Valve and pressure-vessel shops keep asking us for corrosion-resistant overlay deep inside flanges, valve bodies and elbows. We build column-and-boom cladding stations to order, one customer at a time, about 12 a year. I want our own twin hot-wire TIG overlay head for them, with a long lance for bores. Mostly a floor table turns the work and the torch welds at the bottom of the bore.

It should weld 1.5 m into a 120 mm bore with the lance level, and also work pointing straight up or down. One person must be able to turn it by hand, and nothing may move when power drops. I need 800 mm of powered travel along the lance at 50 mm/s and 600 N. The torch needs half a turn each way about the lance at 10 rpm and 20 N m, with 2 kg at the tip. It carries two 15 kg spools of 1.2 mm wire (EN ISO 544 S 300). The boom slide takes 150 kg with wire on. Drawn back, keep it under 3.3 m so that it can swing upright in customers' halls. The slide has four M12 holes at 158 x 274 mm, long side upright, and a 100 mm spigot standing out 8 mm. The floor cabinet gives 250 A mean and 350 A peak for the arc, 200 A for the hot wires, 230 V servo drives, argon at 2 bar and water at 6 bar. Expect heat, spatter and preheated work.

We have a general machine and fabrication shop, with the usual outside firms for cutting, casting, moulding, printing, gears, grinding, heat treatment, plating, painting and catalogue parts.

The designer's answer:

The bore sets the layout. Something slim has to reach 1.5 m in, yet a slim lance that long is limp. A 28.6 x 1.6 brass tube has I = 12,400 mm4. Held rigidly and reaching 1.7 m, it sags FL³/3EI = 20 x 1,700³ / (3 x 110,000 x 12,400) = 24 mm under the 2 kg. So I telescope: the thin lance stands about 0.8 m out of a 63.5 mm steel guide tube, and the tube runs out 900 mm. The arc then lies 854 mm ahead of the front bearing block drawn back, and 1,754 mm run out.

**What rides and what stays**

The lance, its roll drive and the wire feeders must travel with the tube. Tube included, I estimate them at 30 kg, or 294 N when the head stands on end. Two full spools on their hubs weigh about 32.6 kg, or 320 N. On the carriage, they would bring the lift to 614 N, and with the 600 N that the work asks the drive would need 1,214 N before any friction. It could give that, but drawn back the spools would hang 0.9 m farther behind the swivel. That adds 320 x 0.9 = 288 N m to the 350 that I estimate at worst, and the slew drive is rated to turn 600. So the spools stay on an arm fixed to the frame. The feeders do ride along, because the push length from feeder to torch then stays the same at every extension.

**Running out**

A ball screw would need a bearing at its far end, but the bearing blocks end 370 mm behind their front face while the carriage draws back past 1,400. A rack on the tube needs no such support. The pinion has 20 teeth of module 1.5, so 600 N asks 9 N m. The 50:1 reducer is good for 44 N m, and the servo gives 1.27 x 50 x 0.9 = 57 N m. At 50 mm/s the motor turns at 1,590 rpm. It has torque to spare, but it shares the 60 mm frame of the roll servo. Its spring brake holds the carriage when power drops.

The tube slides in two open bushes, each 125 long and 245 apart between centres. They are loaded most drawn back, when about 12 kg of carriage stands some 1.5 m behind the front one: 118 x 1,500 / 245 = 720 N on the second, about 1 kN with tube and lance. Over 63.5 x 125 that is 0.13 MPa. The front one then takes about 0.7 kN upward, on the lining either side of the rack's slot. No stock bush of 90 mm outside takes this tube, so I turn aluminium shells and bond in 1.5 mm PTFE slideway tape. It sets round a ground mandrel, which gives the 63.56 bore.

Two 16 mm rods with ball-bush blocks stop the tube turning, but only when it is well out. Drawn back, each rod is a cantilever of 1,067 mm and gives a millimetre for every 1.7 N. So a bronze pad on the end of the second block backs the rack on the side away from the pinion, with 0.05 mm of gap. It keeps the pinion's thrust of 600 x tan 20° = 218 N from twisting the tube, and the rack between pad and pinion takes the roll torque: 20 N m at 40 mm is 500 N.

**Swinging the head**

I estimate the worst out-of-balance at 350 N m. A plain pivot with clamps would drop: the two hand levers hold about 100 N m. I buy a self-locking slew drive, 78:1, that holds 2,000 N m. Winding takes 350/78 = 4.5 N m ideally, about 13 with worm friction, and 20 turns bring the lance from level to upright. The levers then only take up backlash. A pin in a slotted disc stops the swing at 90° each way.

Between the ring and the bearing blocks stands a welded S235 box with plates. It puts the lance axis 324 mm from the boom's face. Seats and pads are milled after welding, because the blocks must line up.

**Rolling the torch**

A worm on a 36-tooth bronze wheel behind an 8:1 reducer makes 288:1. Ten rpm is then 2,880 rpm at a 3,000 rpm motor. At a worm efficiency of 0.4, 20 N m asks about 0.17 N m of the servo's 0.64. The lead angle is 4.8°, so the worm holds at rest without a brake.

Weld cable, hot-wire cable and three hoses would have to wind up with the lance if they were fixed to it. Instead they end on two brass blocks that stand still on a laminate base. Louvred contact bands pass the currents, and O-rings part water from gas, with a weep hole between. Only the two wire ducts cross the roll. They wind half a turn over 580 mm, about 3° to the axis, which is why software limits end the roll at 185° each way; it has no hard stop.

**Inside the lance**

Three concentric copper tubes feed the torch: gas in the middle, then water out and water back. The outer one carries the arc. At 250 A over 30 mm² that is 8.4 A/mm², which is acceptable only because water runs inside it: the tube makes about 90 W, and 1 l/min carries that off with 1.3 K. So a flow switch sits in the water's return, between the arm and the return's coupling. Its contact enables both welding sources and cuts them when less than 1 l/min flows, at which a kilowatt warms the water by 14 K. The jacket carries the 200 A of the hot wires over 136 mm², at 1.5 A/mm². PTFE and laminate keep the two apart. The copper head holds the tungsten at 45°. Two bent copper nozzles land the wires 5 mm apart and 4 mm behind the tungsten; a split clamp lets each slide and turn to be aimed. An alumina bush ties nozzles to torch and leads their heat to the water.

**Making twelve**

Twelve heads a year don't repay moulds or patterns. Most flat pieces are laser-cut, with outlines square to the face. Bearing blocks, worm case and junction box are milled from solid aluminium; the blocks' bores run through so that they can be machined in line. Tubes are sawn to length, and most other round pieces are turned from bar. The end sleeve is drilled for the nozzles while still solid, since the holes break into its bore. The feed-through's cover is printed in two ABS halves, each standing on its front wall. Drives, slew ring, worm wheel, feeders, rods, bearings, chain and torch consumables are bought.

**Lines, assembly and service**

A chain of 35 links with 86 mm bend radius carries fifteen lines, gripped at both ends between laminate bars. Leads leave the junction box through glands; hoses have their own couplings in the arm, so no water enters the box. Servo, encoder, control and flow-switch sockets all differ, so none of their plugs fits a wrong one. The two current sockets are alike, and so are the two water couplings, so dots are milled beside them: one for the arc and for the water's feed, two for the hot wires and for its return. The station's leads and hoses carry as many rings. For the gas a mark wouldn't be enough, because a swapped hose would spray water onto hot work and scald someone: it has a screwed union, G 1/4, and the water hoses' quick plugs don't fit it.

Assembly goes outward from the boom: slew drive, weldment, arm and bearing blocks, then rods and tube from behind, rear block, worm case and drives. Backlash is set in the drive pedestal's slots. The jacket goes in from behind, the brazed and pressure-tested core from the front. With the sleeve clamp slack and the ducts loose at the feeders, the core draws out forwards, without unsoldering. Liners and contact tips change with the torch in place.

**Check against the brief**

- 1.5 m into a 120 mm bore: met with the torch down. The wall lies 42 below the lance, sag adds 8 and the rack stands 48 above: 98 mm. Reach is 1,754. Elbows aren't shown: a straight lance gets only as far as the bend leaves it room, so their bores and radii must be asked for and drawn.
- Level, up and down, turned by hand: met for the swing, 90° each way at an estimated 13 N m; how the unguided chain runs on end is to be tested.
- Nothing moves without power: met by brake and worms. The carriage asks 294 x 0.015 / 50 = 0.09 N m of the brake on a 1.27 N m motor, and the slew drive holds 2,000 N m against 350; the roll worm's hold under vibration is to be tested.
- 800 mm, 50 mm/s, 600 N: met at the rack, with 900 mm of travel, though on end it takes about 294 N more to lift the carriage. Whenever the carriage is lifted, running out upward or drawing back from below, the controller therefore raises the drive's limit from 600 to 600 + 294 = 894 N, which is 13.4 N m of the reducer's 44 and puts 325 N on the rack's pad, or 825 with the roll torque. The operator enters how the head stands. Lifting also loads the reducer's shaft sideways with 894 / cos 20° = 951 N, or √(894² + 500²) = 1,024 N when the roll torque presses the rack on the pinion, to be checked against its catalogue before the reducer is ordered. On the way down the limit stays at 600 N, but the carriage's weight adds to the drive's push, so the coupling's hold against 600 + 294 = 894 N along the lance is to be tested. Friction comes off the drive's force, about 0.1 x 1.7 kN = 170 N in the bushes when level and drawn back; it must be measured and added to the limits.
- Half a turn, 10 rpm, 20 N m: met by motor and gearing; the laminate coupling's grip on the lance is to be tested.
- 2 kg at the tip: carried, but the lance droops about 8 mm (Fa²(L+a)/3EI, 833 ahead of its front bush's middle and 1,486 behind). By estimate it changes by only a millimetre or so over the stroke, and the boom's height corrects it.
- Under 3.3 m drawn back: met, 2.95 m.
- 150 kg with wire: met by estimate. I budgeted 90.6 kg empty and the pieces add up to about 100, so about 130 with wire. Leads and hoses come on top, so the first head is to be weighed.
- Two S 300 spools, 1.2 mm wire, boom fixings, 230 V drives: met, with hubs for spools 100 to 103 wide, M12 holes at 158 x 274 and a 100 mm bore that leaves the spigot 12.7 - 4 = 8.7 mm.
- Currents: met on rating, but the arc's 350 A peak equals its contact band's rating, with no margin; the 250 A mean and the hot wires' 200 A on a 600 A band have plenty. Temperatures are to be tested. I estimate 185 °C at a contact tip.
- Argon and water pressures: to be tested.
- Heat, spatter and preheated work: to be tested. Beyond 0.8 m the tube's mouth is in the bore, where an acetal bush would stand only about 100 °C. So its bush is turned from PEEK, which insulates too and stands about 250 °C, but costs more.

Weak spots that stay open: with the lance level and the torch pointing up, the rack meets the wall of any bore beyond about 1.0 m, because it stands higher than the arc. Rolling the lance about a bore's own axis suits only bores near 84 mm, and only to that depth; larger ones need the table. The buyer must say whether some work can't turn; overhead welds that deep would take a torch that stands out farther than the rack. The torch angle is fixed, and changing it means changing the core. The chain runs without a guide; if it sways on end, it needs a trough. The current sockets end 40 mm short of the plane of the boom's face, and the water return's coupling 59 mm, so the slide must leave room for their plugs as the head swings; its outline is still to be asked for. Lance and wire are bare at welding voltage, so the head must work in a fenced cell, which the buyer has yet to confirm.

design.py (build123d, millimetres) builds the pieces and their assembly, and ends with product, the parts list, where each made piece names the folder of its shop programs. Its other words: bodies: what moves as one, the first standing still; joins: how the copies of a body hold; joints: a tree, each at 0 in the pose drawn; stops: copies that meet at the end of a range; loops: pins that close a linkage; couples: gears, screws, belts and cables; springs: their two ends; cables: drawn only; order: each copy with the way it comes from, and how far; show: about six seconds of the product at work; stands: false if it is held, hung or bolted down; mounted: what a wall, door or bench holds; bends: pressed aside as the other moves; part_of: the larger machine; yearly: how many are made in a year; spec: the ratings, loads, sizes and flows of such a product; drives: what moves each axis; tools: tool points with their payload; unit: two parts of one bought reducer or screw. Part 1 of 5:

FILE: design.py
"""Twin hot-wire TIG overlay head: hand-wound worm swivel, rack-driven guide tube, worm-driven lance, two spools and a cable chain."""
import functools
import math

from build123d import *


# Places are measured from the lance axis at the front face of the front block: x away from the mount, y away from the torch, z up.
X, Y, Z, NX, NY, NZ = (1, 0, 0), (0, 1, 0), (0, 0, 1), (-1, 0, 0), (0, -1, 0), (0, 0, -1)
ON = (Align.CENTER, Align.CENTER, Align.MIN)
CUT = Mode.SUBTRACT

# ISO metric screws
PITCH = {3: 0.5, 4: 0.7, 5: 0.8, 6: 1, 8: 1.25, 10: 1.5, 12: 1.75}
CLEAR = {3: 3.4, 4: 4.5, 5: 5.5, 6: 6.6, 8: 9, 10: 11, 12: 13.5}
HEAD = {3: 5.5, 4: 7, 5: 8.5, 6: 10, 8: 13, 10: 16, 12: 18}
SINK = {4: 8, 5: 10, 6: 11, 10: 17.5}
KEY_AF = {3: 2.5, 4: 3, 5: 4, 6: 5, 8: 6, 10: 8, 12: 10}
DOWEL_D, DOWEL_L, DOWEL_IN = 8, 20, 10.5
TIGHT, SNUG = 0.01, 0.006  # a bearing's seats: k5 on the shaft, K7 in the case
SHIM_T = 0.5  # DIN 988 rings, picked at assembly to leave 0.05 of end float
CENTRE_R, CENTRE_DEEP = 1.75, 3.03  # a 60 degree centre hole


def ring_of(r, angles, centre=(0, 0)):
    return [(centre[0] + r * math.cos(math.radians(a)), centre[1] + r * math.sin(math.radians(a))) for a in angles]


def corners(a, b):
    return [(i * a, j * b) for i in (-1, 1) for j in (-1, 1)]


DIAGONALS = (45, 135, 225, 315)

# Spools: EN ISO 544 S 300
SPOOL_D, SPOOL_W, SPOOL_BORE, SPOOL_DRUM, SPOOL_CHEEK, SPOOL_PIN_R = 300, 103, 50.5, 86, 5, 44.5
SPOOL_X, SPOOL_Y, SPOOL_Z = -136, 577, 338
AXIS_Z = SPOOL_Z + SPOOL_D / 2

# Mount, from the bearing blocks' feet outward
FOOT_X, ADAPTER_T, END_T, PAD_T, BOX_DEEP, PLATE_T, RING_H = -94, 18, 15.88, 22.225, 101.6, 12.7, 47
ADAPTER_X = FOOT_X - ADAPTER_T
END_X = ADAPTER_X - END_T
PAD_X = END_X - PAD_T
BOX_X = PAD_X - BOX_DEEP
INNER_X = BOX_X - PLATE_T
RING_X = INNER_X - RING_H
MOUNT_X = RING_X - PLATE_T
SWIVEL_Y, SWIVEL_RANGE = 286, 90
OUTER_PLATE, OUTER_BORE = (250, 305, 45, 45), 100  # width, height and the two legs of a clipped corner; the bore takes the boom's spigot and the ring's
INNER_PLATE, INNER_SPIGOT = (288, 276, 64, 71), 3.18  # the spigot centres it in the ring
MOUNT_HOLES = corners(79, 137)
RING_OD, RING_RACE, RING_ID, RING_OUTER_H, RING_INNER_H, RING_PCD, RING_SPIGOT = 276, 200, 88, 41, 33, 252, 4  # race, bore and spigot
RING_BOLTS = ring_of(RING_PCD / 2, (-45, 45, 135, 180, 225))
SLEW_RATIO, SLEW_WORM_AT, SLEW_WORM_D, SLEW_WORM_L, SLEW_BOSS, SLEW_HEXAGON = 78, (116, 24), 30, 60, (22, 110), (13, 18)  # the ring's self-locking worm, its boss and its hexagon, behind the box
RING_PLUG = (18, 125, 17)  # the balls' filler plug, flush in the rim: diameter, angle and height
DISC_D, DISC_T = 198, 9.53  # clamp disc
DISC_SCREWS = ring_of(70, [22.5 + 45 * k for k in range(8)])
STOP_R, STOP_D, STOP_L, STOP_SLOT = 42, 16, 26, 17  # swivel stop
LOCK_AT, LOCK_TURNS, LOCK_FREE = ring_of(88, (25, -25)), (0, -90), 90  # two swivel clamps, how their levers point, and the turn that frees them
BOX_W, BOX_H, BOX_WALL, BOX_R, BOX_Z = 120.65, 281, 4.76, 2, -10.5
PAD_W, PAD_L, PAD_Y, PAD_HOLES = 31.75, 170, (SWIVEL_Y - 36, SWIVEL_Y + 36), (-65, 0, 65)  # pads
CARRIER, CARRIER_Z = (360, 203, 20, 20), 10.5  # end plate and adapter share one outline
ADAPTER_SCREWS = [(62, 87), (298, 87), (62, -77), (180, -77), (298, -77)]
ADAPTER_DOWELS = [(110, -77), (210, -77)]

# Guide: blocks, tube, rack and rods
TUBE_D, TUBE_WALL, TUBE_FLAT, TUBE_Y, STROKE = 63.5, 4.76, 31.25, (-62, 1458), 900
TUBE_ID = TUBE_D - 2 * TUBE_WALL
BLOCK_L, BLOCK_H, BLOCK_Y, BUSH_OD, BUSH_SLOT = 125, 125, (0, 245), 90, 54
BLOCK_SCREWS, BLOCK_DOWELS = [(y, z) for y in (25, 100) for z in (-17, 17)], (45, 80)
RELIEF_D, RELIEF_Z, PIN_HOLE_AT = 20, 45, (-86, 60)
BUSH_BORE, BUSH_TAPE, BUSH_GLUE = TUBE_D + 0.06, 1.5, 0.1  # each bush is an aluminium shell lined with PTFE slideway tape on a bed of epoxy
LOCATOR_L = 20  # a set screw from below enters each open bush
LEAD_CLIP, CLIP_X, CLIP_Y = (13, 1.4, 12, 14.5, 20.5), -70, 355  # P-clip for the slide servo's leads: bore, band, width, screw and end
HALF_RING_T, HALF_RING_R, HALF_RING_SCREWS = 3.04, (43, 59), ring_of(52, (200, 270, 340))
ROD_D, ROD_X, ROD_Z, ROD_L, ROD_CHAMFER = 16, -77, 44, 1482, 0.5
COLLAR_D, COLLAR_T, BUFFER_T = 34, 14, 6  # end stops
MODULE, PINION_TEETH, RACK_TEETH, RACK_SQ, RACK_PITCH_X, BACKLASH = 1.5, 20, 250, 15.875, -6, 0.1
TOOTH = math.pi * MODULE
DRIVE_X, DRIVE_Y = RACK_PITCH_X - MODULE * PINION_TEETH / 2, 185
RACK_Y, RACK_L, RACK_X = DRIVE_Y - 7 * TOOTH, RACK_TEETH * TOOTH, RACK_PITCH_X - MODULE
RACK_SCREW_X, RACK_SCREWS = 1.5, [26 + 125 * k for k in range(10)]
FLAT_Y = (RACK_Y - 2, RACK_Y + RACK_L + 2)
RACK_PAD_X, RACK_PAD_T, RACK_PAD_SCREWS = RACK_X + RACK_SQ + 0.05, 16, ring_of(52, (39, 63))  # backs the rack against the pinion's thrust, set with a feeler gauge
PINION_Z, PINION_W, PINION_L, PINION_HUB = 33, 14, 28, 25
PEDESTAL_X, PEDESTAL_L, PEDESTAL_T, PEDESTAL_LEG, PEDESTAL_SINK, PEDESTAL_SLOT = (-93.5, 14), 186, 15.5, (17, 49.5), 7, 3
PEDESTAL_SCREWS, PEDESTAL_WINDOW = [(x, y) for x in (-42, -12) for y in (-77, 77)], (11, 98, 8.5)
PEDESTAL_Z = BLOCK_H / 2 + PEDESTAL_T

# Drives: 60 mm servo flange with pilot 50, four holes on 70 and shaft 14
SERVO_SQ, SERVO_L, SERVO_CAP, SERVO_FLANGE, SHAFT_D, PILOT_D, PILOT_H = 60, 73, (44, 19), 7, 14, 50, 3
SERVO_SCREWS = ring_of(35, DIAGONALS)
SERVO_SEAMS, SERVO_TIES = (SERVO_FLANGE + 1, SERVO_L - 7), ring_of(26, DIAGONALS)  # the end shields' seams, and the heads of their screws
REDUCER_SQ, REDUCER_D, REDUCER_FLANGE, REDUCER_ADAPTOR, REDUCER_PILOT, REDUCER_SCREWS = 70, 62, 8, 19, 40, corners(30, 30)
SLIDE_REDUCER_L, SLIDE_SHAFT_L, SLIDE_RATIO = 96, 44, 50
ROLL_REDUCER_L, ROLL_SHAFT_L, ROLL_RATIO = 60, 26, 8

# Carriage
REAR_Y, REAR_T, REAR_SEAT_X, REAR_TOP, REAR_SIDE, REAR_CLIP, SLIT = 1412, 50, -58, 69, 50, 32, 1.5
REAR_CLAMP_X, REAR_CLAMP_Y, REAR_CLAMP_Z = 41, (12, 35), -25
SLIDER_W, SLIDER_L, SLIDER_H, SLIDER_WING, SLIDER_HOLES = 50, 44, 38.5, 32.5, corners(17, 18)  # SC16UU, for a shaft of 16 h6
SLIDER_Y = REAR_Y + REAR_T / 2
COLLAR_Y = (SLIDER_Y - SLIDER_L / 2 - STROKE - BUFFER_T - COLLAR_T, SLIDER_Y + SLIDER_L / 2 + BUFFER_T)
CASE_Y, CASE_L, CASE_X, CASE_Z, CASE_TOP, CASE_STEP_X, CASE_SINK = REAR_Y + REAR_T, 72, (-42, 71), 52, 73, -2, 22
CASE_SCREWS = [(x, s * z) for x, z in ((-32, 42), (-14, 45)) for s in (-1, 1)]
GREASE_PORTS = [(57, 46), (59, 16)]
CASE_BOND = (-23, 1498)  # the carriage's earth screw, under the worm case
WHEEL_TEETH, WHEEL_D, WHEEL_W, WHEEL_HUB, WORM_PD, WORM_L = 36, 58.5, 12, 47, 18, 28  # worm set
WORM_X, WORM_Y, WORM_LEAD = (WHEEL_TEETH * MODULE + WORM_PD) / 2, CASE_Y + CASE_L / 2, TOOTH
WORM_PIN_Z, WORM_PIN_HOLE, WORM_TOP_Z, WORM_CAP_D, WORM_CAP_T, WORM_CAP_SCREWS = -33, 4.5, 55, 50, 4, ring_of(20, DIAGONALS)
MAIN_BEARING, LOW_BEARING, TOP_BEARING, LIP_SEAL = (40, 68, 15), (20, 32, 7), (12, 28, 8), (38, 52, 7)  # 6008, 6804, 6001 and DIN 3760
MAIN_Y = (CASE_Y - 3, CASE_Y + CASE_L - MAIN_BEARING[2])
WHEEL_ENDS = (MAIN_Y[0] + MAIN_BEARING[2] - WORM_Y, MAIN_Y[1] - WORM_Y)
WHEEL_KEY_Y = WORM_Y + (WHEEL_ENDS[0] + WHEEL_W / 2) / 2
SPINDLE_Y, SPINDLE_L, SPINDLE_BORE, SPINDLE_COLLAR, SPINDLE_THREAD = MAIN_Y[0] - 6, 122, 32, 46, (79, 91)
END_CAP_D, END_CAP_L, END_CAP_FLANGE, END_CAP_SCREWS = 83, 22, 6, ring_of(38, DIAGONALS)
COUPLING_Y, COUPLING_D, COUPLING_L, COUPLING_SCREW_X, COUPLING_SCREWS, COUPLING_SEAT = 1558, 62, 36, 25, (9, 27), 6.5
NUT_NOTCH = 8.2  # keeps an M5 nut from turning
BRACKET_T, BRACKET_Z, BRACKET_END = 12.7, 58, 1812
BRACKET_X = CASE_X[0] - BRACKET_T
BRACKET_SCREWS = [(WORM_Y + y, z) for y, z in corners(12, 30)]
BRACKET_STAYS = [(CASE_X[0] - BRACKET_T / 2, z) for z in (-50, 50)]
FEEDER_Y, FEEDER_Z, FEEDER_L, FEEDER_WIRE_X, FEEDER_SCREWS, FEED_ROLL = 1626, (118, 81), 116, 24, (8, 74), (63, -8.6, 16)
FEEDER_CASE_Y, FEEDER_CASE_SCREW = 84, (17, -13)
ANGLE_LEG, ANGLE_T, ANGLE_X, ANGLE_Y, SENSOR_Z = 25.4, 4.76, -62, (1385, 1515), 85
ANGLE_SCREWS = [(-46, SLIDER_Y + y) for y in (-7, 7)]
SENSOR_Y = (COLLAR_Y[0] + COLLAR_T / 2 + STROKE, COLLAR_Y[1] + COLLAR_T / 2)
SWITCH_L, HOME_SWITCH_L = 13.3, 16.5  # as set by their threads: 1.5 from the dogs and 2.2 from the home flag, with a range of 4
HOME_Y = COUPLING_Y + COUPLING_SCREWS[1]
VALVE_BLOCK, VALVE_Y, VALVE_Z, VALVE_SCREWS = (30, 38, 83), 1485, (16, 46), (-1, 63)

# Cable chain
CHAIN_PITCH, CHAIN_H, CHAIN_W, CHAIN_R, CHAIN_LINKS, CHAIN_STRAIGHT = 50, 46, 112, 86, 35, 17
CHAIN_X, CHAIN_Y, CHAIN_BEND_Y, CHAIN_END_L = -158, 630, 1986, 50
CHAIN_FOOT, FOOT_T, GRIP_AT, CHAIN_SCREWS = 25.5, 5, 38, (-28, 28)  # an end's seat from the chain's middle, its thickness, and its screws from its pin and along z
# Each lead's diameter, and its lane in the chain: its row, across the chain toward the inside of the bend, and its place along z
OUTER_ROW, INNER_ROW, HOSE_D, CONDUIT_D = -9, 8, 8, 3.8
LANES = {"hot wire": (11.5, INNER_ROW, -31), "weld": (13.5, INNER_ROW, -15), "home": (3.5, INNER_ROW, 7), "in limit": (3.5, INNER_ROW, 12.5), "out limit": (3.5, INNER_ROW, 18),
         "feeder 2": (5, INNER_ROW, 25), "feeder 1": (5, INNER_ROW, 33), "bond": (8, OUTER_ROW, -34), "roll power": (7, OUTER_ROW, -25), "roll encoder": (6, OUTER_ROW, -17),
         "water": (HOSE_D, OUTER_ROW, -8.5), "return": (HOSE_D, OUTER_ROW, 8.5), "gas": (HOSE_D, OUTER_ROW, 18), "conduit 2": (CONDUIT_D, OUTER_ROW, 27), "conduit 1": (CONDUIT_D, OUTER_ROW, 34)}
# In each end of the chain three studs draw three bars shut on the two rows; their holes are 6 % smaller than the leads
GRIP_L, GRIP_W, GRIP_STUDS, GRIP_STUD_L, GRIP_SQUEEZE = 18, 95, (-42, 0, 42), 65, 0.06
GRIP_LEVELS = (FOOT_T - CHAIN_FOOT, OUTER_ROW, INNER_ROW, CHAIN_FOOT - FOOT_T)
CHAIN_PLATE_T, CHAIN_PLATE_Y, CHAIN_PLATE_Z, CHAIN_PLATE_CLIP = 6.35, (1782, 1910), (-52, 76), 32
CHAIN_PLATE_X = CHAIN_X + 2 * CHAIN_R - CHAIN_FOOT - CHAIN_PLATE_T
SPACER_T = CHAIN_PLATE_X - CASE_X[0]
SPACER_Y, SPACER_Z, SPACER_SCREWS = (1782, BRACKET_END), (-10, 62), [(1797, 6), (1797, 40)]

# Spool arm
ARM_T, ARM_X, ARM_W, ARM_TOP, ARM_CLIP, ARM_NOSE = 9.53, -193, 104, 391, 22, 362
ARM_IN = ARM_X + ARM_T
ARM_SCREWS, LUG_H, LUG_L = [(y, z) for y in (385, 415) for z in (-48, 48)], 130, 90  # lug
GUIDE_Y, GUIDE_Z, GUIDE_W, GUIDE_EYE, GUIDE_EYE_D, GUIDE_WIRE, GUIDE_SCREWS = 513, 153, 19, 110, 27, 73, (-4.5, 4.5)
CONDUIT_BUSH_L, CONDUIT_THREAD = 12, 8  # its socket, on the guide's inner side, and its M6 thread
INLET_D, INLET_H, INLET_SHANK, INLET_THROAT = 16, 8, 10.5, 2  # the wire enters through an alumina trumpet
FLANGE_D, FLANGE_T, FLANGE_L, FLANGE_SCREWS, DRAG_T = 102, 11, 20, corners(31, 31), 3
AXLE_D, AXLE_L, AXLE_STEM, AXLE_THREAD = 20, 80, 126, 22  # axle, hub and drag
HUB_X = ARM_IN + FLANGE_L + DRAG_T
HUB_FACE, HUB_POCKET, HUB_FLOOR = SPOOL_X - HUB_X, 32, 59
HUB_L, HUB_THREAD, HUB_RELIEF = HUB_FACE + SPOOL_W + 11, (48, 2), (HUB_FACE + SPOOL_W - 9, HUB_FACE + SPOOL_W - 5)  # takes spools 100 to 103 wide
SPOOL_NUT_D, SPOOL_NUT_T = 70, 10  # the retainer that IEC 60974-5 asks for
BULKHEAD, BULKHEAD_Z = {"gas": 552, "water": 580, "return": 608}, -165  # the hoses' couplings sit in the arm, apart from the electrics
FLOW_SWITCH_L = 50  # it stands between the arm and the return's coupling
DOTS, DOT_D, DOT_DEEP = {"weld": (0,), "hot wire": (-3, 3), "water": (0,), "return": (-3, 3)}, 3, 0.5  # milled marks beside sockets and couplings that are alike
BOND_AT, ARM_BOND = (594, 69), (612, -108)  # M6 earth screws for the station's strap and for the carriage's bond
DRAG_SPRING = (18, 2, 24, 31)  # outside, wire, fitted and free length: 0.6 N m of drag, which the nut sets

# Junction box
JBOX, JBOX_Y, JBOX_Z, JBOX_WALL, JBOX_FLOOR, PANEL_T = (172, 144, 62), 556, -34, 4, 5, 4.76
JBOX_WINDOW, JBOX_SCREWS, PANEL_SCREWS = (-32, 0, 86, 114), [(50, -58), (50, 56)], corners(80, 66)
ENTRY_PLATE, ENTRY_SCREWS = (98, 134, 6.35), [(x, s * 62.5) for x in (-50, 0) for s in (-1, 1)]
EARTH_AT, PANEL_EARTH = [(22.5, 56), (22.5, -56)], (22.5, -20)  # two earth screws in the box's floor and one in the panel
BOARD, BOARD_AT, BOARD_HOLES, BOARD_STAND, BOARD_LAMPS = (50, 84, 1.6), (50, -2), corners(21, 38), 8, (1, -10)

# Lance and torch
LANCE_D, LANCE_WALL, JACKET_Y = 28.575, 1.6, (-667, 1614)
LANCE_ID = LANCE_D - 2 * LANCE_WALL
LANCE_BUSH_Y, LANCE_BUSH_L, LANCE_BUSH_R = -36, 30, TUBE_ID / 2 - 0.3
BUSH_SCREW_X = 8 - TUBE_D / 2  # the tip of the set screw that enters the bush
SLEEVE_D, SLEEVE_Y, SLEEVE_BORE, SLEEVE_FLOOR = 31.5, -772, 25.4, 36
CLAMP_L, SLEEVE_CLAMP = 24, (36, 14, 27.5, 22.5, 4)  # its length; outside, width and end of the ears, place and size of the screw
CORE = ((12.7, 0.8), (7.938, 0.5), (4.8, 0.6))  # water return, water feed and gas tube: diameter and wall
TORCH_Y, TORCH_TILT, TORCH_W, TORCH_NOSE, TORCH_BACK, TUNGSTEN_OUT = -815, 45, 19, 11, 21, 44
HEAD_BORES, HEAD_FLOORS = (12.8, 10.5, 8, 4.9, 3.6), (17, 10, 8.5, 5, 0)  # the return tube's seat, the water's room, the seats of feed and gas tube, the gas bore
CROSS_D, CROSS_AT = 4, 4.5  # the water leaves the feed tube here, inside the head
COLLET_BORE, COLLET_DEEP, COLLET_R, COLLET_THREAD = 7, TORCH_NOSE + 3, 2.2, 10
DRILL_CONE = math.tan(math.radians(31))
# Behind the neck's insulator an alumina bush is bonded between sleeve and core. It ties the nozzles to the torch, and leads their heat to the water at 0.25 K/W
INSULATOR_D, INSULATOR_L, INSULATOR_FLANGE = 15, 6, (22, 3)
SHEATH, SHEATH_Y, CORE_SPACER, CORE_SPANS = (14.2, 12.6), (SLEEVE_Y + SLEEVE_FLOOR, JACKET_Y[1] - 2), (25.1, 8), 4  # spacers between four lengths of sheath centre the core
CORE_SPAN = (SHEATH_Y[1] - SHEATH_Y[0] + CORE_SPACER[1]) / CORE_SPANS
CORE_SPACER_Y = [SHEATH_Y[0] + k * CORE_SPAN - CORE_SPACER[1] for k in range(1, CORE_SPANS)]
# The two wire nozzles lie level behind the torch and lean toward each other: the wires land 5 apart and 4 behind the tungsten, both with 24 of stick-out
NOZZLE_D, NOZZLE_WALL, NOZZLE_R, NOZZLE_ROLL = 6.35, 1.5, 40, 3.5
NIPPLE_D, NIPPLE_L, NIPPLE_SOCKET, NIPPLE_THREAD, NIPPLE_IN = 6, 10, 8, (5, 0.5), 6  # a nipple, swaged on the wire's duct, screws into each nozzle
NOZZLE_PATH = (SLEEVE_FLOOR - NIPPLE_L + 1, 24.5, 30)  # straight, bend, straight
NOZZLE_CIRCLE, NOZZLE_SPREAD, NOZZLE_DRILL = 11.4, 23, (6.4, 62)  # their holes run on as flutes in the sleeve's bore
NOZZLE_HOLES = ring_of(NOZZLE_CIRCLE, (270 - NOZZLE_SPREAD, 270 + NOZZLE_SPREAD))
NOZZLE_Z = NOZZLE_HOLES[0][1]
NOZZLE_CLAMP, NOZZLE_GAP, NOZZLE_SCREW_X = (27, 24, 6.35), 0.3, 9.7  # a split clamp under the sleeve, in which each slides and turns to be aimed
TIP_D, TIP_L, TIP_THREAD, TIP_BORE = 5, 12, 5, 1.35
# Each wire's bare steel liner lies in one unbroken duct of aramid-braided PTFE, which carries the wire's push from the nozzle back to the feeder's clamp
LINER_D, DUCT_D, DUCT_BORE, DUCT_HOLES, DUCT_LOOP = 3.2, 4.5, 3.3, ring_of(10.4, (270 - NOZZLE_SPREAD, 270 + NOZZLE_SPREAD)), (1892, -120)  # the loops' middle along y, and their bottom

# Rotary feed-through: collar and manifold stand still on an insulating base, and jacket and core turn in their louvred contact bands, so no lead or hose moves with the roll
BASE_T, BASE_Y, BASE_Z, BASE_SINKS = 18, (1595, 1745), (-53, 38), (7, 12)  # how deep the heads of its own screws and of the live ones lie
BASE_FACE, BASE_SCREWS = CASE_X[0] + BASE_T, [(1636, 12), (1636, 30), (1730, 30)]
SLIP_D, SLIP_L, BAND_W, BAND_ROOM, BAND_T, BAND_PRESS = 32, 18, 12, 1.2, 0.2, 0.15
HOT_COLLAR_X, HOT_COLLAR_Y, HOT_COLLAR_Z, HOT_COLLAR_BORE = (BASE_FACE, 24), (1598, JACKET_Y[1] + 1), (-37, 22), SLIP_D + 0.5
HOT_Y, HOT_LUG_Z = sum(HOT_COLLAR_Y) / 2, -29
PLUG_T, PLUG_BORE, PLUG_SCREWS = 6, 13.6, [(17.5, 15.5), (-1, HOT_LUG_Z)]
MANIFOLD_X, MANIFOLD_Y, MANIFOLD_L, MANIFOLD_H, MANIFOLD_SCREWS = (BASE_FACE, 21), 1656, 85, 20, (10, 75)
MANIFOLD_BORES, MANIFOLD_DEPTHS = (12.8, 8, 5.2), (36, 55, 58)  # the seats of contact pin and feed tube, with a water port behind each, and the gas tube's clear hole
FEED_LEAD_IN, GAS_LEAD_IN = 1, 0.4  # the tubes enter blind: chamfers on the feed tube's seat and on the gas tube, which passes two O-rings
MANIFOLD_PORTS, MANIFOLD_BAND, MANIFOLD_RING, WELD_LUG_AT = (33, 52), 3, 19, (12, 66)
CORE_IN = (28, 46, 75.5)  # how far the three reach into the manifold; as the jacket warms they may draw out by 4.5, and they may go in by 2
RING_CORD, RING_W, GAS_POCKET, SEAL_SPACER, WEEP_D = 1.5, 2, 7.3, (7.2, 5, 8), 2  # two O-rings with a weep hole between them part the gas from the water
GAS_SEALS = [MANIFOLD_DEPTHS[2] + k * (RING_W + SEAL_SPACER[2]) for k in (0, 1)]
CONTACT_L, CONTACT_BORE, CONTACT_SPIGOT = 42, 9.5, 8
CONTACT_Y = MANIFOLD_Y + CORE_IN[0] - CONTACT_L
CORE_Y = [(TORCH_Y + HEAD_FLOORS[0], CONTACT_Y), (TORCH_Y + HEAD_FLOORS[2], MANIFOLD_Y + CORE_IN[1]), (TORCH_Y + HEAD_FLOORS[3], MANIFOLD_Y + CORE_IN[2])]
LIVE_SCREWS = [(HOT_Y, 16.5), (HOT_Y, HOT_LUG_Z), *[(MANIFOLD_Y + y, 0) for y in MANIFOLD_SCREWS]]
TAIL_L, TAIL_THREAD, TAIL_Z = 20, 7, 8  # hose tails, M10 x 1
HOSE_Y = [*[MANIFOLD_Y + y for y in MANIFOLD_PORTS], MANIFOLD_Y + MANIFOLD_L + TAIL_Z]  # return, feed and gas leave sideways, through the cover's seam
WELD_LUG, HOT_LUG = (8.4, 18.5, 2.6, 36.75, 12.4, 18), (6.4, 12, 2.4, 31, 10.6, 15)  # eye, width, palm, end, tube and barrel
BOND_LUG, EARTH_LUG = (6.4, 12, 2, 24, 7.5, 11), (4.3, 8, 1.6, 14, 4.2, 7)
CONICAL = {6: (14, 6.4, 1.5), 8: (18, 8.4, 2)}  # DIN 6796, pressed flat
SERRATED = {4: (8, 4.3, 1.5), 5: (10, 5.3, 1.8), 6: (11, 6.4, 2.1)}  # DIN 6798 A
COVER_X, COVER_L, COVER_Z, COVER_T, COVER_R, COVER_SCREWS = 45.5, 168, (-41.5, 26.5), 2.5, 12, (15, 95)
COVER_SCREW_Z = [(edge + wall) / 2 for edge, wall in zip(BASE_Z, COVER_Z)]


def place(x, y, z, way=Z, turn=0):
    """A piece's place, with its own z along way and turned about it."""
    across = Y if way[0] else X
    return Plane((x, y, z + AXIS_Z), x_dir=across, z_dir=way).location * Rot(0, 0, turn)


def outline(points, plane=Plane.XY):
    """A sketch through corners; a third number rounds its corner."""
    with BuildSketch(plane) as sketch:
        Polygon(*[p[:2] for p in points], align=None)
        for p in points:
            if len(p) > 2:
                fillet(sketch.vertices().sort_by_distance((p[0], p[1], 0))[0], p[2])
    return sketch.sketch


def half_section(points):
    """A turned piece's half section through (radius, z); a third number chamfers its corner."""
    eased = []
    for before, p, after in zip(points[-1:] + points[:-1], points, points[1:] + points[:1]):
        for q in (before, after) if len(p) > 2 else ():
            share = p[2] / math.dist(p[:2], q[:2])
            eased.append((p[0] + (q[0] - p[0]) * share, p[1] + (q[1] - p[1]) * share))
        if len(p) == 2:
            eased.append(p)
    return outline(eased, Plane.XZ)


def clipped(w, h, a, b, centre=(0, 0)):
    """Corners of a plate whose four corners are clipped."""
    half = [(w / 2, b - h / 2), (w / 2, h / 2 - b), (w / 2 - a, h / 2), (a - w / 2, h / 2)]
    return [(centre[0] + s * x, centre[1] + s * y) for s in (1, -1) for x, y in half]


def on_level(points, z):
    return [(x, y, z) for x, y in points]


def block(xs, ys, zs, mode=Mode.ADD):
    with Locations((xs[0], ys[0], zs[0])):
        Box(xs[1] - xs[0], ys[1] - ys[0], zs[1] - zs[0], align=Align.MIN, mode=mode)


def boss(spots, way, d, length, mode=Mode.ADD):
    with Locations(*[Plane(p, z_dir=way).location for p in spots]):
        Cylinder(d / 2, length, align=ON, mode=mode)


def hole(spots, way, d, depth):
    boss(spots, way, d, depth, CUT)


def lead_in(spots, way, d, size):
    with Locations(*[Plane(p, z_dir=way).location for p in spots]):
        Cone(d / 2 + size, d / 2, size, align=ON, mode=CUT)


def drill_point(spots, way, d):
    with Locations(*[Plane(p, z_dir=way).location for p in spots]):
        Cone(d / 2, 0, d / 2 * DRILL_CONE, align=ON, mode=CUT)


def seat(spots, way, d, depth, size=0.5):
    hole(spots, way, d, depth)
    lead_in(spots, way, d, size)


def tapped(spots, way, m, depth, pitch=None):
    """A blind thread, drilled three pitches deeper."""
    pitch = pitch or PITCH[m]
    hole(spots, way, m, depth)
    hole(spots, way, round(m - pitch + 0.01, 1), depth + 3 * pitch)


def dowel_hole(spots, way, tight=False):
    seat(spots, way, DOWEL_D - 0.02 * tight, DOWEL_IN)
    hole(spots, way, DOWEL_D - 0.2, DOWEL_IN + 1)


def counterbored(spots, way, m, sink, depth):
    hole(spots, way, CLEAR[m], depth)
    hole(spots, way, SINK[m], sink)


def countersunk(spots, way, m, depth):
    hole(spots, way, CLEAR[m], depth)
    lead_in(spots, way, CLEAR[m], (2.24 * m - CLEAR[m]) / 2)


def involute_gear(teeth):
    """Sketch of a 20 degree gear with a tooth on +x."""
    pitch_r = teeth * MODULE / 2
    base_r, tip_r, root_r = pitch_r * math.cos(math.radians(20)), pitch_r + MODULE, pitch_r - 1.25 * MODULE
    unrolled = lambda r: math.tan(a := math.acos(min(base_r / r, 1))) - a
    half = lambda r: (TOOTH / 2 - BACKLASH) / (2 * pitch_r) + unrolled(pitch_r) - unrolled(r)
    spot = lambda r, a: (r * math.cos(a), r * math.sin(a))
    radii = (root_r, (root_r + tip_r) / 2, tip_r)
    with BuildSketch() as sketch:
        with BuildLine():
            for k in range(teeth):
                a, step = 2 * math.pi * k / teeth, 2 * math.pi / teeth
                ThreePointArc(*[spot(r, a - half(r)) for r in radii])
                ThreePointArc(spot(tip_r, a - half(tip_r)), spot(tip_r, a), spot(tip_r, a + half(tip_r)))
                ThreePointArc(*[spot(r, a + half(r)) for r in radii[::-1]])
                ThreePointArc(spot(root_r, a + half(root_r)), spot(root_r, a + step / 2), spot(root_r, a + step - half(root_r)))
        make_face()
    return sketch.sketch


def plain_tube(d, bore, length):
    with BuildPart() as part:
        Cylinder(d / 2, length, align=ON)
        hole([(0, 0, 0)], Z, bore, length)
    return part.part


# ---------------------------------------------------------------- swivel and mount

def make_outer_plate():
    with BuildPart() as part:
        extrude(outline(clipped(*OUTER_PLATE)), PLATE_T)
        seat([(0, 0, PLATE_T)], NZ, OUTER_BORE, PLATE_T)
        hole(on_level(MOUNT_HOLES, 0), Z, CLEAR[12], PLATE_T)
        hole(on_level(DISC_SCREWS, 0), Z, 8, PLATE_T)
    return part.part


def make_clamp_disc():
    short = math.degrees((STOP_SLOT - STOP_D) / 2 / STOP_R)  # the pin meets the slot's ends at the ends of the swivel
    with BuildPart() as part:
        with BuildSketch():
            Circle(DISC_D / 2)
            with BuildLine():
                arc = CenterArc((0, 0), STOP_R, 90 - SWIVEL_RANGE + short, 2 * (SWIVEL_RANGE - short))
            SlotArc(arc, STOP_SLOT, mode=CUT)
        extrude(amount=DISC_T)
        countersunk(on_level(DISC_SCREWS, DISC_T), NZ, 8, DISC_T)
    return part.part


def make_inner_plate():
    """The ring's seat and spigot are milled after welding."""
    thick = PLATE_T + INNER_SPIGOT
    with BuildPart() as part:
        extrude(outline(clipped(*INNER_PLATE)), PLATE_T)
        boss([(0, 0, 0)], NZ, RING_RACE + 0.04, INNER_SPIGOT)
        hole(on_level(RING_BOLTS, 0), Z, CLEAR[12], PLATE_T)
        hole([(0, -50, PLATE_T)], NZ, 80, thick)  # lightens the plate
        hole([(0, STOP_R, PLATE_T)], NZ, STOP_D - 0.02, thick)
        hole(on_level(LOCK_AT, PLATE_T), NZ, 12, thick)
    return part.part


def make_spacer_box():
    with BuildPart() as part:
        with BuildSketch():
            RectangleRounded(BOX_DEEP, BOX_W, BOX_R)
            Rectangle(BOX_DEEP - 2 * BOX_WALL, BOX_W - 2 * BOX_WALL, mode=CUT)
        extrude(amount=BOX_H / 2, both=True)
        hole([(0, BOX_W / 2, -120)], NY, 5, BOX_WALL)  # vent
    return part.part


def make_box_cap():
    with BuildPart() as part:
        Box(BOX_DEEP - 2 * BOX_WALL - 0.2, BOX_W - 2 * BOX_WALL - 0.2, BOX_WALL, align=ON)
    return part.part


def make_box_pad():
    with BuildPart() as part:
        Box(PAD_W, PAD_L, PAD_T, align=ON)
        hole([(0, y, 0) for y in PAD_HOLES], Z, 10, PAD_T)
    return part.part


def make_arm_lug():
    root = SWIVEL_Y + BOX_W / 2
    with BuildPart() as part:
        extrude(outline([(0, -LUG_H / 2), (LUG_L, -LUG_H / 2, 8), (LUG_L, LUG_H / 2, 8), (0, LUG_H / 2)]), PLATE_T)
        hole([(y - root, z, 0) for y, z in ARM_SCREWS], Z, CLEAR[8], PLATE_T)
    return part.part


def make_end_plate():
    with BuildPart() as part:
        extrude(outline(clipped(*CARRIER, (CARRIER[0] / 2, CARRIER_Z))), END_T)
        with BuildSketch():
            with Locations((125, CARRIER_Z)):
                RectangleRounded(150, 110, 20)  # lightening window
        extrude(amount=END_T, mode=CUT)
        counterbored([(y, CARRIER_Z + z, END_T) for y in PAD_Y for z in PAD_HOLES], NZ, 10, 10.5, END_T)
        hole(on_level(ADAPTER_SCREWS, 0), Z, 8, END_T)
        dowel_hole(on_level(ADAPTER_DOWELS, END_T), NZ, tight=True)
    return part.part


def make_adapter_plate():
    with BuildPart() as part:
        extrude(outline(clipped(*CARRIER, (CARRIER[0] / 2, CARRIER_Z))), ADAPTER_T)
        hole(on_level(ADAPTER_SCREWS, 0), Z, CLEAR[8], ADAPTER_T)
        dowel_hole(on_level(ADAPTER_DOWELS, 0), Z)
        counterbored([(start + y, z, 0) for start in BLOCK_Y for y, z in BLOCK_SCREWS], Z, 10, 10.5, ADAPTER_T)
        dowel_hole([(start + y, 0, ADAPTER_T) for start in BLOCK_Y for y in BLOCK_DOWELS], NZ, tight=True)
    return part.part


# ---------------------------------------------------------------- guide and its drive

def bearing_block(start):
    """The block that begins at y = start; the pedestal's screws and the rods' set screws lie at its inner end."""
    inner = [(x, DRIVE_Y + y - start) for x, y in PEDESTAL_SCREWS if 0 < DRIVE_Y + y - start < BLOCK_L]
    clip = [(CLIP_X + LEAD_CLIP[3], CLIP_Y - start)] if CLIP_Y - start < BLOCK_L else []
    with BuildPart() as part:
        with BuildSketch(Plane.XZ):
            Circle(BLOCK_H / 2)
            Rectangle(-FOOT_X, BLOCK_H, align=(Align.MAX, Align.CENTER))
        extrude(amount=-BLOCK_L)
        seat([(0, 0, 0)], Y, BUSH_OD, BLOCK_L, 1)
        lead_in([(0, BLOCK_L, 0)], NY, BUSH_OD, 1)
        hole([(0, 0, RELIEF_Z)], Y, RELIEF_D, BLOCK_L)
        hole([(ROD_X, 0, s * ROD_Z) for s in (-1, 1)], Y, ROD_D + 0.03, BLOCK_L)
        lead_in([(ROD_X, BLOCK_L, s * ROD_Z) for s in (-1, 1)], NY, ROD_D + 0.03, 0.5)
        tapped([(x, 0, z) for x, z in HALF_RING_SCREWS], Y, 3, 8)
        tapped([(x, BLOCK_L, z) for x, z in HALF_RING_SCREWS], NY, 3, 8)
        tapped([(FOOT_X, y, z) for y, z in BLOCK_SCREWS], X, 10, 20)
        dowel_hole([(FOOT_X, y, 0) for y in BLOCK_DOWELS], X)
        tapped(on_level(inner + clip, BLOCK_H / 2), NZ, 5, 9)
        if start == BLOCK_Y[1]:
            tapped([(x, BLOCK_L, z) for x, z in RACK_PAD_SCREWS], NY, 5, 10.5)
        else:
            hole([(*PIN_HOLE_AT, BLOCK_H / 2)], NZ, 3, 6)
        hole([(0, BLOCK_L / 2, -BLOCK_H / 2)], Z, 6, LOCATOR_L)
        for s in (-1, 1):
            hole([(ROD_X, inner[0][1], s * BLOCK_H / 2)], (0, 0, -s), 8, BLOCK_H / 2 - ROD_Z)
    return part.part


def make_front_block():
    return bearing_block(BLOCK_Y[0])


def make_second_block():
    return bearing_block(BLOCK_Y[1])


def open_ring(bore, outside, ease):
    """As long as a block, and slotted toward -y for the rack; ease: its chamfers inside and outside."""
    half = math.radians(BUSH_SLOT / 2)
    with BuildPart() as part:
        add(plain_tube(outside, bore, BLOCK_L))
        for radius, size in zip((bore / 2, outside / 2), ease):
            if size:
                chamfer(part.edges().filter_by(GeomType.CIRCLE).filter_by(lambda edge: abs(edge.radius - radius) < 0.001), size)
        extrude(outline([(0, 0), (-BUSH_OD * math.tan(half), -BUSH_OD), (BUSH_OD * math.tan(half), -BUSH_OD)]), BLOCK_L, mode=CUT)
    return part.part


def make_open_bush():
    """No stock bearing of this outside takes the tube, so the shell is turned and its lining bonded in.
    The epoxy sets with the shell in a ring of the block's bore and the tape on a ground mandrel, which gives the lining its bore."""
    with BuildPart() as part:
        add(open_ring(BUSH_BORE + 2 * (BUSH_TAPE + BUSH_GLUE), BUSH_OD - 0.06, (0.5, 0.5)))
        hole([(0, BLOCK_H / 2 - LOCATOR_L - 1, BLOCK_L / 2)], Y, 6.1, LOCATOR_L)  # the set screw stands in it as a dog, clear of its floor
    return part.part


def make_half_ring():
    inside, outside = HALF_RING_R
    with BuildPart() as part:
        with BuildSketch() as sketch:
            Circle(outside)
            Circle(inside, mode=CUT)
            Rectangle(2 * outside, outside, align=(Align.CENTER, Align.MIN), mode=CUT)
            fillet(sketch.vertices().filter_by(lambda v: abs(v.Y) < 0.01), 3)
        extrude(amount=HALF_RING_T)
        countersunk(on_level(HALF_RING_SCREWS, HALF_RING_T), NZ, 3, HALF_RING_T)
    return part.part


def make_stop_collar():
    bore = ROD_D / 2 + 0.025
    with BuildPart() as part:
        revolve(half_section([(bore, 0, 0.5), (COLLAR_D / 2, 0, 0.5), (COLLAR_D / 2, COLLAR_T, 0.5), (bore, COLLAR_T, 0.5)]), Axis.Z)
        hole([(0, 0, COLLAR_T / 2)], X, 6, COLLAR_D / 2)
    return part.part


def make_buffer_ring():
    return plain_tube(COLLAR_D - 2, ROD_D + 1, BUFFER_T)


def make_pedestal():
    (left, right), (leg, high), half = PEDESTAL_X, PEDESTAL_LEG, PEDESTAL_L / 2
    with BuildPart() as part:
        extrude(outline([(left, -half), (right - 11, -half), (right, 11 - half), (right, half - 11), (right - 11, half), (left, half)]), PEDESTAL_T)
        extrude(outline([(-half, 0), (half, 0), (half, high - 9), (half - 9, high), (9 - half, high), (-half, high - 9)], Plane.YZ.offset(left)), leg)
        seat([(DRIVE_X, 0, PEDESTAL_T)], NZ, REDUCER_PILOT, PEDESTAL_T)
        hole([(DRIVE_X + x, y, 0) for x, y in REDUCER_SCREWS], Z, 5, PEDESTAL_T)
        for width, floor in ((CLEAR[5], 0), (SINK[5], PEDESTAL_T - PEDESTAL_SINK)):
            with BuildSketch(Plane.XY.offset(floor)):
                with Locations(*PEDESTAL_SCREWS):
                    SlotCenterToCenter(PEDESTAL_SLOT, width)
            extrude(amount=PEDESTAL_T - floor, mode=CUT)
        with BuildSketch():
            with Locations((right, 0)):
                RectangleRounded(2 * PEDESTAL_WINDOW[0], PEDESTAL_WINDOW[1], 5)  # window at the pinion
        extrude(amount=PEDESTAL_WINDOW[2], mode=CUT)
    return part.part


def make_pinion():
    with BuildPart() as part:
        extrude(involute_gear(PINION_TEETH), PINION_W)
        Cylinder(PINION_HUB / 2, PINION_L, align=ON)
        seat([(0, 0, PINION_L)], NZ, SHAFT_D + 0.02, PINION_L)
        block((0, SHAFT_D / 2 + 2.3), (-2.5, 2.5), (0, PINION_L), CUT)  # DIN 6885 keyway
        hole([(0, 0, PINION_L - 7)], NX, 5, PINION_HUB / 2)
    return part.part


def make_rack():
    """Along y, with its teeth toward -x."""
    flank, depth = math.tan(math.radians(20)), 2.25 * MODULE
    mouth = TOOTH / 4 + MODULE * flank
    tooth = [(depth, mouth - depth * flank), (0, mouth), (0, TOOTH - mouth), (depth, TOOTH - mouth + depth * flank)]
    teeth = [(x, y + k * TOOTH) for k in range(RACK_TEETH) for x, y in tooth]
    with BuildPart() as part:
        extrude(outline([(RACK_SQ, 0), (RACK_SQ, RACK_L), (depth, RACK_L), *teeth[::-1], (depth, 0)]), RACK_SQ)
        countersunk([(RACK_SCREW_X - RACK_X, y, RACK_SQ) for y in RACK_SCREWS], NZ, 4, RACK_SQ)
    return part.part


def make_rack_pad():
    """Drawn about the lance axis. The rack runs between it and the pinion, so the tube can't twist out of mesh."""
    with BuildPart() as part:
        extrude(outline([(RACK_PAD_X, 34), (48, 24), (48, 35), (25, 54), (RACK_PAD_X, 54)], Plane.XZ), -RACK_PAD_T)
        hole([(x, 0, z) for x, z in RACK_PAD_SCREWS], Y, CLEAR[5] + 0.3, RACK_PAD_T)
    return part.part


def make_guide_tube():
    """Along y, at its place on the lance axis."""
    with BuildPart() as part:
        boss([(0, TUBE_Y[0], 0)], Y, TUBE_D, TUBE_Y[1] - TUBE_Y[0])
        hole([(0, TUBE_Y[0], 0)], Y, TUBE_ID, TUBE_Y[1] - TUBE_Y[0])
        block((-TUBE_D / 2, TUBE_D / 2), FLAT_Y, (TUBE_FLAT, TUBE_D), CUT)  # rack seat
        hole([(RACK_SCREW_X, RACK_Y + y, TUBE_FLAT) for y in RACK_SCREWS], NZ, 4, 2 * TUBE_WALL)
        hole([(0, LANCE_BUSH_Y + LANCE_BUSH_L / 2, 0)], NX, 4, TUBE_D / 2)
    return part.part


def make_lance_bush():
    outside, bore = LANCE_BUSH_R, LANCE_D / 2 + 0.15
    with BuildPart() as part:
        revolve(half_section([(bore, 0, 1), (outside, 0, 1), (outside, LANCE_BUSH_L, 1), (bore, LANCE_BUSH_L, 1)]), Axis.Z)
        hole([(BUSH_SCREW_X, 0, LANCE_BUSH_L / 2)], NX, 4.1, outside)
    return part.part


# ---------------------------------------------------------------- carriage and the lance's drive

def make_rear_block():
    half = [(REAR_SIDE, REAR_TOP - REAR_CLIP), (REAR_SIDE - REAR_CLIP, REAR_TOP), (REAR_SEAT_X, REAR_TOP), (REAR_SEAT_X, 11, 7.5), (-75, 11)]
    clamp = [(REAR_CLAMP_X, y) for y in REAR_CLAMP_Y]
    with BuildPart() as part:
        extrude(outline(half + [(p[0], -p[1], *p[2:]) for p in half[::-1]], Plane.XZ), -REAR_T)
        seat([(0, 0, 0)], Y, TUBE_D + 0.02, REAR_T, 1)
        seat([(0, REAR_T, 0)], NY, MAIN_BEARING[1] + 0.1, CASE_Y - MAIN_Y[0] + SHIM_T)  # the spindle's bearing is the worm case's pilot
        counterbored([(x, 0, z) for x, z in BRACKET_STAYS], Y, 5, 6, REAR_T)
        tapped([(x, REAR_T, z) for x, z in CASE_SCREWS], NY, 5, 12)
        tapped([(REAR_SEAT_X, REAR_T / 2 + y, s * ROD_Z + z) for y, z in SLIDER_HOLES for s in (-1, 1)], X, 4, 10.5)
        tapped([(x, y - REAR_Y, REAR_TOP) for x, y in ANGLE_SCREWS], NZ, 4, 8.5)
        hole(on_level(clamp, REAR_CLAMP_Z), NZ, SINK[6], REAR_TOP)
        hole(on_level(clamp, 0), NZ, CLEAR[6], REAR_TOP)
        hole(on_level(clamp, 0), Z, 6, 17)
        hole(on_level(clamp, 0), Z, 5, REAR_TOP)
        block((0, REAR_SIDE), (0, REAR_T), (-SLIT / 2, SLIT / 2), CUT)
    return part.part

def make_worm_case():
    """Both bores run through, to be bored in line; the rear block, the two caps and the reducer's pilot stop the bearings."""
    (left, right), middle = CASE_X, CASE_L / 2
    low, top = [(WORM_X, middle, -CASE_Z)], [(WORM_X, middle, CASE_TOP)]
    with BuildPart() as part:
        extrude(outline([(left, -CASE_Z), (right, -CASE_Z), (right, CASE_TOP), (CASE_STEP_X, CASE_TOP), (CASE_STEP_X, CASE_Z), (left, CASE_Z)], Plane.XZ), -CASE_L)
        seat([(0, 0, 0)], Y, MAIN_BEARING[1] - SNUG, CASE_L)
        lead_in([(0, CASE_L, 0)], NY, MAIN_BEARING[1] - SNUG, 0.5)
        hole(low, Z, TOP_BEARING[1] - SNUG, CASE_Z + CASE_TOP)
        hole(low, Z, LOW_BEARING[1] - SNUG, PILOT_H + LOW_BEARING[2] + 0.5)
        seat(low, Z, REDUCER_PILOT, PILOT_H + 0.5)
        hole(top, NZ, WORM_CAP_D + 0.4, WORM_CAP_T - 0.5)
        lead_in([(WORM_X, middle, CASE_TOP - WORM_CAP_T + 0.5)], NZ, TOP_BEARING[1] - SNUG, 0.5)
        lead_in([(WORM_X, middle, PILOT_H + 0.5 - CASE_Z)], Z, LOW_BEARING[1] - SNUG, 0.5)
        tapped([(WORM_X + x, middle + y, CASE_TOP - WORM_CAP_T + 0.5) for x, y in WORM_CAP_SCREWS], NZ, 3, 7)
        tapped([(WORM_X + x, middle + y, -CASE_Z) for x, y in REDUCER_SCREWS], Z, 5, 9.5)
        counterbored([(x, CASE_L, z) for x, z in CASE_SCREWS], NY, 5, CASE_SINK, CASE_L)
        tapped([(x, CASE_L, z) for x, z in END_CAP_SCREWS], NY, 4, 7.5)
        tapped([(left, y - CASE_Y, z) for y, z in BRACKET_SCREWS], X, 6, 14)
        tapped([(CASE_BOND[0], CASE_BOND[1] - CASE_Y, -CASE_Z)], Z, 6, 9.5)
        tapped([(right, VALVE_Y - CASE_Y, z) for z in VALVE_SCREWS], NX, 5, 9.5)
        hole([(x, 0, z) for x, z in GREASE_PORTS], Y, 10, 9)  # M10 x 1 ports to fill and vent
        hole([(x, 0, z) for x, z in GREASE_PORTS], Y, 9, middle + 3)
        hole([(right, middle, z) for _, z in GREASE_PORTS], NX, 4.2, right - WORM_X)  # plugged cross holes to the worm
        hole([(right, middle, z) for _, z in GREASE_PORTS], NX, 5, 6.5)
    return part.part


def make_worm():
    """Single start, right-handed; z = 0 is the lance axis. Only its own bearings place it: it floats on the reducer's shaft and pin."""
    flank, tip, root = math.tan(math.radians(20)), WORM_PD / 2 + MODULE, WORM_PD / 2 - 1.25 * MODULE
    foot, end = PILOT_H - CASE_Z, WORM_TOP_Z + TOP_BEARING[2] - 0.5
    shoulder, neck, journal = foot + LOW_BEARING[2], root - 0.03, (TOP_BEARING[0] + TIGHT) / 2
    width = lambda r: WORM_LEAD / 4 + (r - WORM_PD / 2) * flank
    groove = outline([(root, -width(root)), (tip + 0.2, -width(tip + 0.2)), (tip + 0.2, width(tip + 0.2)), (root, width(root))], Plane.XZ)
    turn = Solid.sweep(groove.face(), Wire([Edge.make_helix(WORM_LEAD, WORM_LEAD, WORM_PD / 2)]), is_frenet=True)
    with BuildPart() as part:
        revolve(half_section([(0, foot), ((LOW_BEARING[0] + TIGHT) / 2, foot, 0.5), ((LOW_BEARING[0] + TIGHT) / 2, shoulder), (11.5, shoulder), (11.5, -22, 0.5), (neck, -22), (neck, -WORM_L / 2),
                              (tip, -WORM_L / 2), (tip, WORM_L / 2), (neck, WORM_L / 2), (neck, WORM_TOP_Z), (journal, WORM_TOP_Z), (journal, end, 0.5),
                              (CENTRE_R, end), (0, end - CENTRE_DEEP)]), Axis.Z)
        for k in range(-4, 4):
            add(turn.moved(Pos(0, 0, k * WORM_LEAD)), mode=CUT)
        seat([(0, 0, foot)], Z, SHAFT_D + 0.2, ROLL_SHAFT_L - PILOT_H + 0.5)
        hole([(-12, 0, WORM_PIN_Z)], X, WORM_PIN_HOLE, 24)
    return part.part


def make_worm_cap():
    spigot = CASE_TOP - WORM_CAP_T + 0.5 - WORM_TOP_Z - TOP_BEARING[2] - SHIM_T
    with BuildPart() as part:
        revolve(half_section([(0, 2 - spigot), (12, 2 - spigot), (12, -spigot), (TOP_BEARING[1] / 2 - 0.04, -spigot, 0.4), (TOP_BEARING[1] / 2 - 0.04, 0), (WORM_CAP_D / 2, 0),
                              (WORM_CAP_D / 2, WORM_CAP_T, 0.5), (0, WORM_CAP_T)]), Axis.Z)
        countersunk(on_level(WORM_CAP_SCREWS, WORM_CAP_T), NZ, 3, WORM_CAP_T)
    return part.part


def wheel_gap(z):
    """The tooth gap that the worm's thread rolls out of its wheel, in the plane z off the wheel's middle."""
    flank, rise, pitch_r = math.tan(math.radians(20)), WORM_LEAD / (2 * math.pi), WORM_X - WORM_PD / 2

    def spot(side, r):
        reach = math.sqrt(r * r - z * z)
        x, y = WORM_X - reach, side * (WORM_LEAD / 4 + BACKLASH / 2 - (r - WORM_PD / 2) * flank) + rise * math.asin(z / r)
        touch = (pitch_r - x) / (side * flank * reach / r + rise * z / r ** 2)
        return Vector(x, touch).rotate(Axis.Z, math.degrees((y - touch) / pitch_r))

    tip, mouth = WORM_PD / 2 + MODULE, math.hypot(WORM_PD / 2 - 1.1 * MODULE, 0.75 * z)
    root = WORM_X - math.sqrt((tip + MODULE / 4) ** 2 - z * z)
    left, right = ([spot(side, r) for r in (tip, (tip + mouth) / 2, mouth)] for side in (-1, 1))
    with BuildSketch(Plane.XY.offset(z)) as sketch:
        with BuildLine():
            ThreePointArc(*left)
            Line(left[2], right[2])
            ThreePointArc(*right[::-1])
            Polyline(right[0], right[0].normalized() * root, left[0].normalized() * root, left[0])
        make_face()
    return sketch.sketch


def make_worm_wheel():
    """Throated, so that each tooth wraps the worm and bears along a line; z = 0 is the middle of its rim."""
    with BuildPart() as gap:
        loft([wheel_gap(k * (WHEEL_W + 0.2) / 4) for k in range(-2, 3)])
    with BuildPart() as part:
        Cylinder(WHEEL_D / 2, WHEEL_W)
        Torus(WORM_X, WORM_PD / 2 - MODULE, mode=CUT)
        boss([(0, 0, 0)], NZ, WHEEL_HUB, -WHEEL_ENDS[0])
        seat([(0, 0, WHEEL_ENDS[0])], Z, MAIN_BEARING[0] + 0.1, WHEEL_W - WHEEL_ENDS[0])
        block((0, MAIN_BEARING[0] / 2 + 1.8), (-2, 2), WHEEL_ENDS, CUT)  # keyway for a 4 x 4 key
        with PolarLocations(0, WHEEL_TEETH, 180 / WHEEL_TEETH):
            add(gap.part, mode=CUT)
    return part.part


def make_wheel_spacer():
    bore, length = MAIN_BEARING[0] / 2 + 0.05, WHEEL_ENDS[1] - WHEEL_W / 2
    with BuildPart() as part:
        revolve(half_section([(bore, 0, 0.5), (WHEEL_HUB / 2, 0, 0.5), (WHEEL_HUB / 2, length, 0.5), (bore, length, 0.5)]), Axis.Z)
    return part.part


def make_spindle():
    bore, journal, tail, collar = SPINDLE_BORE / 2, (MAIN_BEARING[0] + TIGHT) / 2, LIP_SEAL[0] / 2, MAIN_Y[0] - SPINDLE_Y
    with BuildPart() as part:
        revolve(half_section([(bore, 0, 0.5), (SPINDLE_COLLAR / 2, 0, 0.5), (SPINDLE_COLLAR / 2, collar), (journal, collar), (journal, SPINDLE_THREAD[1] - 1), (tail, SPINDLE_THREAD[1]),
                              (tail, SPINDLE_L, 0.8), (bore, SPINDLE_L, 0.5)]), Axis.Z)
        with BuildSketch(Plane.YZ.offset(journal - 2.5)):
            with Locations((0, WHEEL_KEY_Y - SPINDLE_Y)):
                SlotOverall(20, 3.98, rotation=90)  # 4 P9
        extrude(amount=3, mode=CUT)
    return part.part


def make_spindle_insulator():
    bore, outside = LANCE_D / 2 + 0.1, SPINDLE_BORE / 2 - 0.05
    with BuildPart() as part:
        revolve(half_section([(bore, 0, 0.4), (outside, 0, 0.4), (outside, 24, 0.4), (bore, 24, 0.4)]), Axis.Z)
    return part.part


def make_spindle_cap():
    room, neck = 29, END_CAP_L - LIP_SEAL[2] - 3
    with BuildPart() as part:
        revolve(half_section([(room, 0, 0.5), (END_CAP_D / 2, 0), (END_CAP_D / 2, END_CAP_FLANGE, 0.5), (33, END_CAP_FLANGE), (33, END_CAP_L, 0.5), (LIP_SEAL[1] / 2, END_CAP_L, 0.8),
                              (LIP_SEAL[1] / 2, END_CAP_L - LIP_SEAL[2] - 1), (22, END_CAP_L - LIP_SEAL[2] - 1), (22, neck), (room, neck)]), Axis.Z)
        hole(on_level(END_CAP_SCREWS, 0), Z, CLEAR[4], END_CAP_FLANGE)
    return part.part


def make_lance_coupling():
    """Insulating slit coupling: one bolt draws it onto the spindle, the other onto the lance."""
    screws = [(COUPLING_SCREW_X, z) for z in COUPLING_SCREWS]
    with BuildPart() as part:
        revolve(half_section([(LIP_SEAL[0] / 2 + 0.01, 0, 0.5), (COUPLING_D / 2, 0, 0.5), (COUPLING_D / 2, COUPLING_L, 0.5), (LANCE_D / 2 + 0.01, COUPLING_L, 0.5),
                              (LANCE_D / 2 + 0.01, COUPLING_L / 2), (LIP_SEAL[0] / 2 + 0.01, COUPLING_L / 2)]), Axis.Z)
        with BuildSketch(Plane.XZ.offset(-COUPLING_SEAT)):
            with Locations(*[(x + 6, z) for x, z in screws]):
                SlotCenterToCenter(12, SINK[5])
        extrude(amount=-COUPLING_D, mode=CUT)
        with BuildSketch(Plane.XZ.offset(COUPLING_SEAT)):
            with Locations(*[(x + 4.5, z) for x, z in screws]):
                SlotCenterToCenter(12, NUT_NOTCH)
        extrude(amount=COUPLING_D, mode=CUT)
        hole([(x, -COUPLING_SEAT, z) for x, z in screws], Y, CLEAR[5], 2 * COUPLING_SEAT)
        tapped([(-COUPLING_D / 2, 0, HOME_Y - COUPLING_Y)], X, 5, 11.5)
        block((0, COUPLING_D), (-SLIT / 2, SLIT / 2), (0, COUPLING_L), CUT)
    return part.part


def make_carriage_plate():
    """Drawn in the y and z of the head, from the worm case's front face."""
    edge = [(CASE_Y, -BRACKET_Z), (1545, -BRACKET_Z), (1620, SPACER_Z[0], 20), (BRACKET_END, SPACER_Z[0]), (BRACKET_END, BRACKET_Z), (1706, BRACKET_Z, 8), (1706, 137), (1680, 156), (1618, 156),
            (1592, 137), (1592, BRACKET_Z, 45), (CASE_Y, BRACKET_Z)]
    here = lambda points: [(p[0] - CASE_Y, *p[1:]) for p in points]
    with BuildPart() as part:
        extrude(outline(here(edge)), BRACKET_T)
        hole(on_level(here(BRACKET_SCREWS), 0), Z, CLEAR[6], BRACKET_T)
        countersunk(on_level(here(SPACER_SCREWS), 0), Z, 6, BRACKET_T)
        hole(on_level(here([(FEEDER_Y + y, z) for y in FEEDER_SCREWS for z in FEEDER_Z] + BASE_SCREWS), 0), Z, 5, BRACKET_T)
        hole([(HOME_Y - CASE_Y, 0, 0)], Z, 8, BRACKET_T)
        tapped([(0, z, x - BRACKET_X) for x, z in BRACKET_STAYS], X, 5, 13)
    return part.part


def make_chain_spacer():
    with BuildPart() as part:
        block((0, SPACER_Y[1] - SPACER_Y[0]), SPACER_Z, (0, SPACER_T))
        hole([(y - SPACER_Y[0], z, 0) for y, z in SPACER_SCREWS], Z, CLEAR[6], SPACER_T)
    return part.part


def make_chain_plate():
    (front, back), (low, high) = CHAIN_PLATE_Y, CHAIN_PLATE_Z
    with BuildPart() as part:
        extrude(outline([(0, low + CHAIN_PLATE_CLIP, 3), (CHAIN_PLATE_CLIP, low, 3), (back - front, low, 3), (back - front, high, 3), (0, high, 3)]), CHAIN_PLATE_T)
        hole([(y - front, z, 0) for y, z in SPACER_SCREWS], Z, 6, CHAIN_PLATE_T)
        hole([(CHAIN_PINS[-1][1] - GRIP_AT - front, z, 0) for z in CHAIN_SCREWS + GRIP_STUDS], Z, 5, CHAIN_PLATE_T)
    return part.part
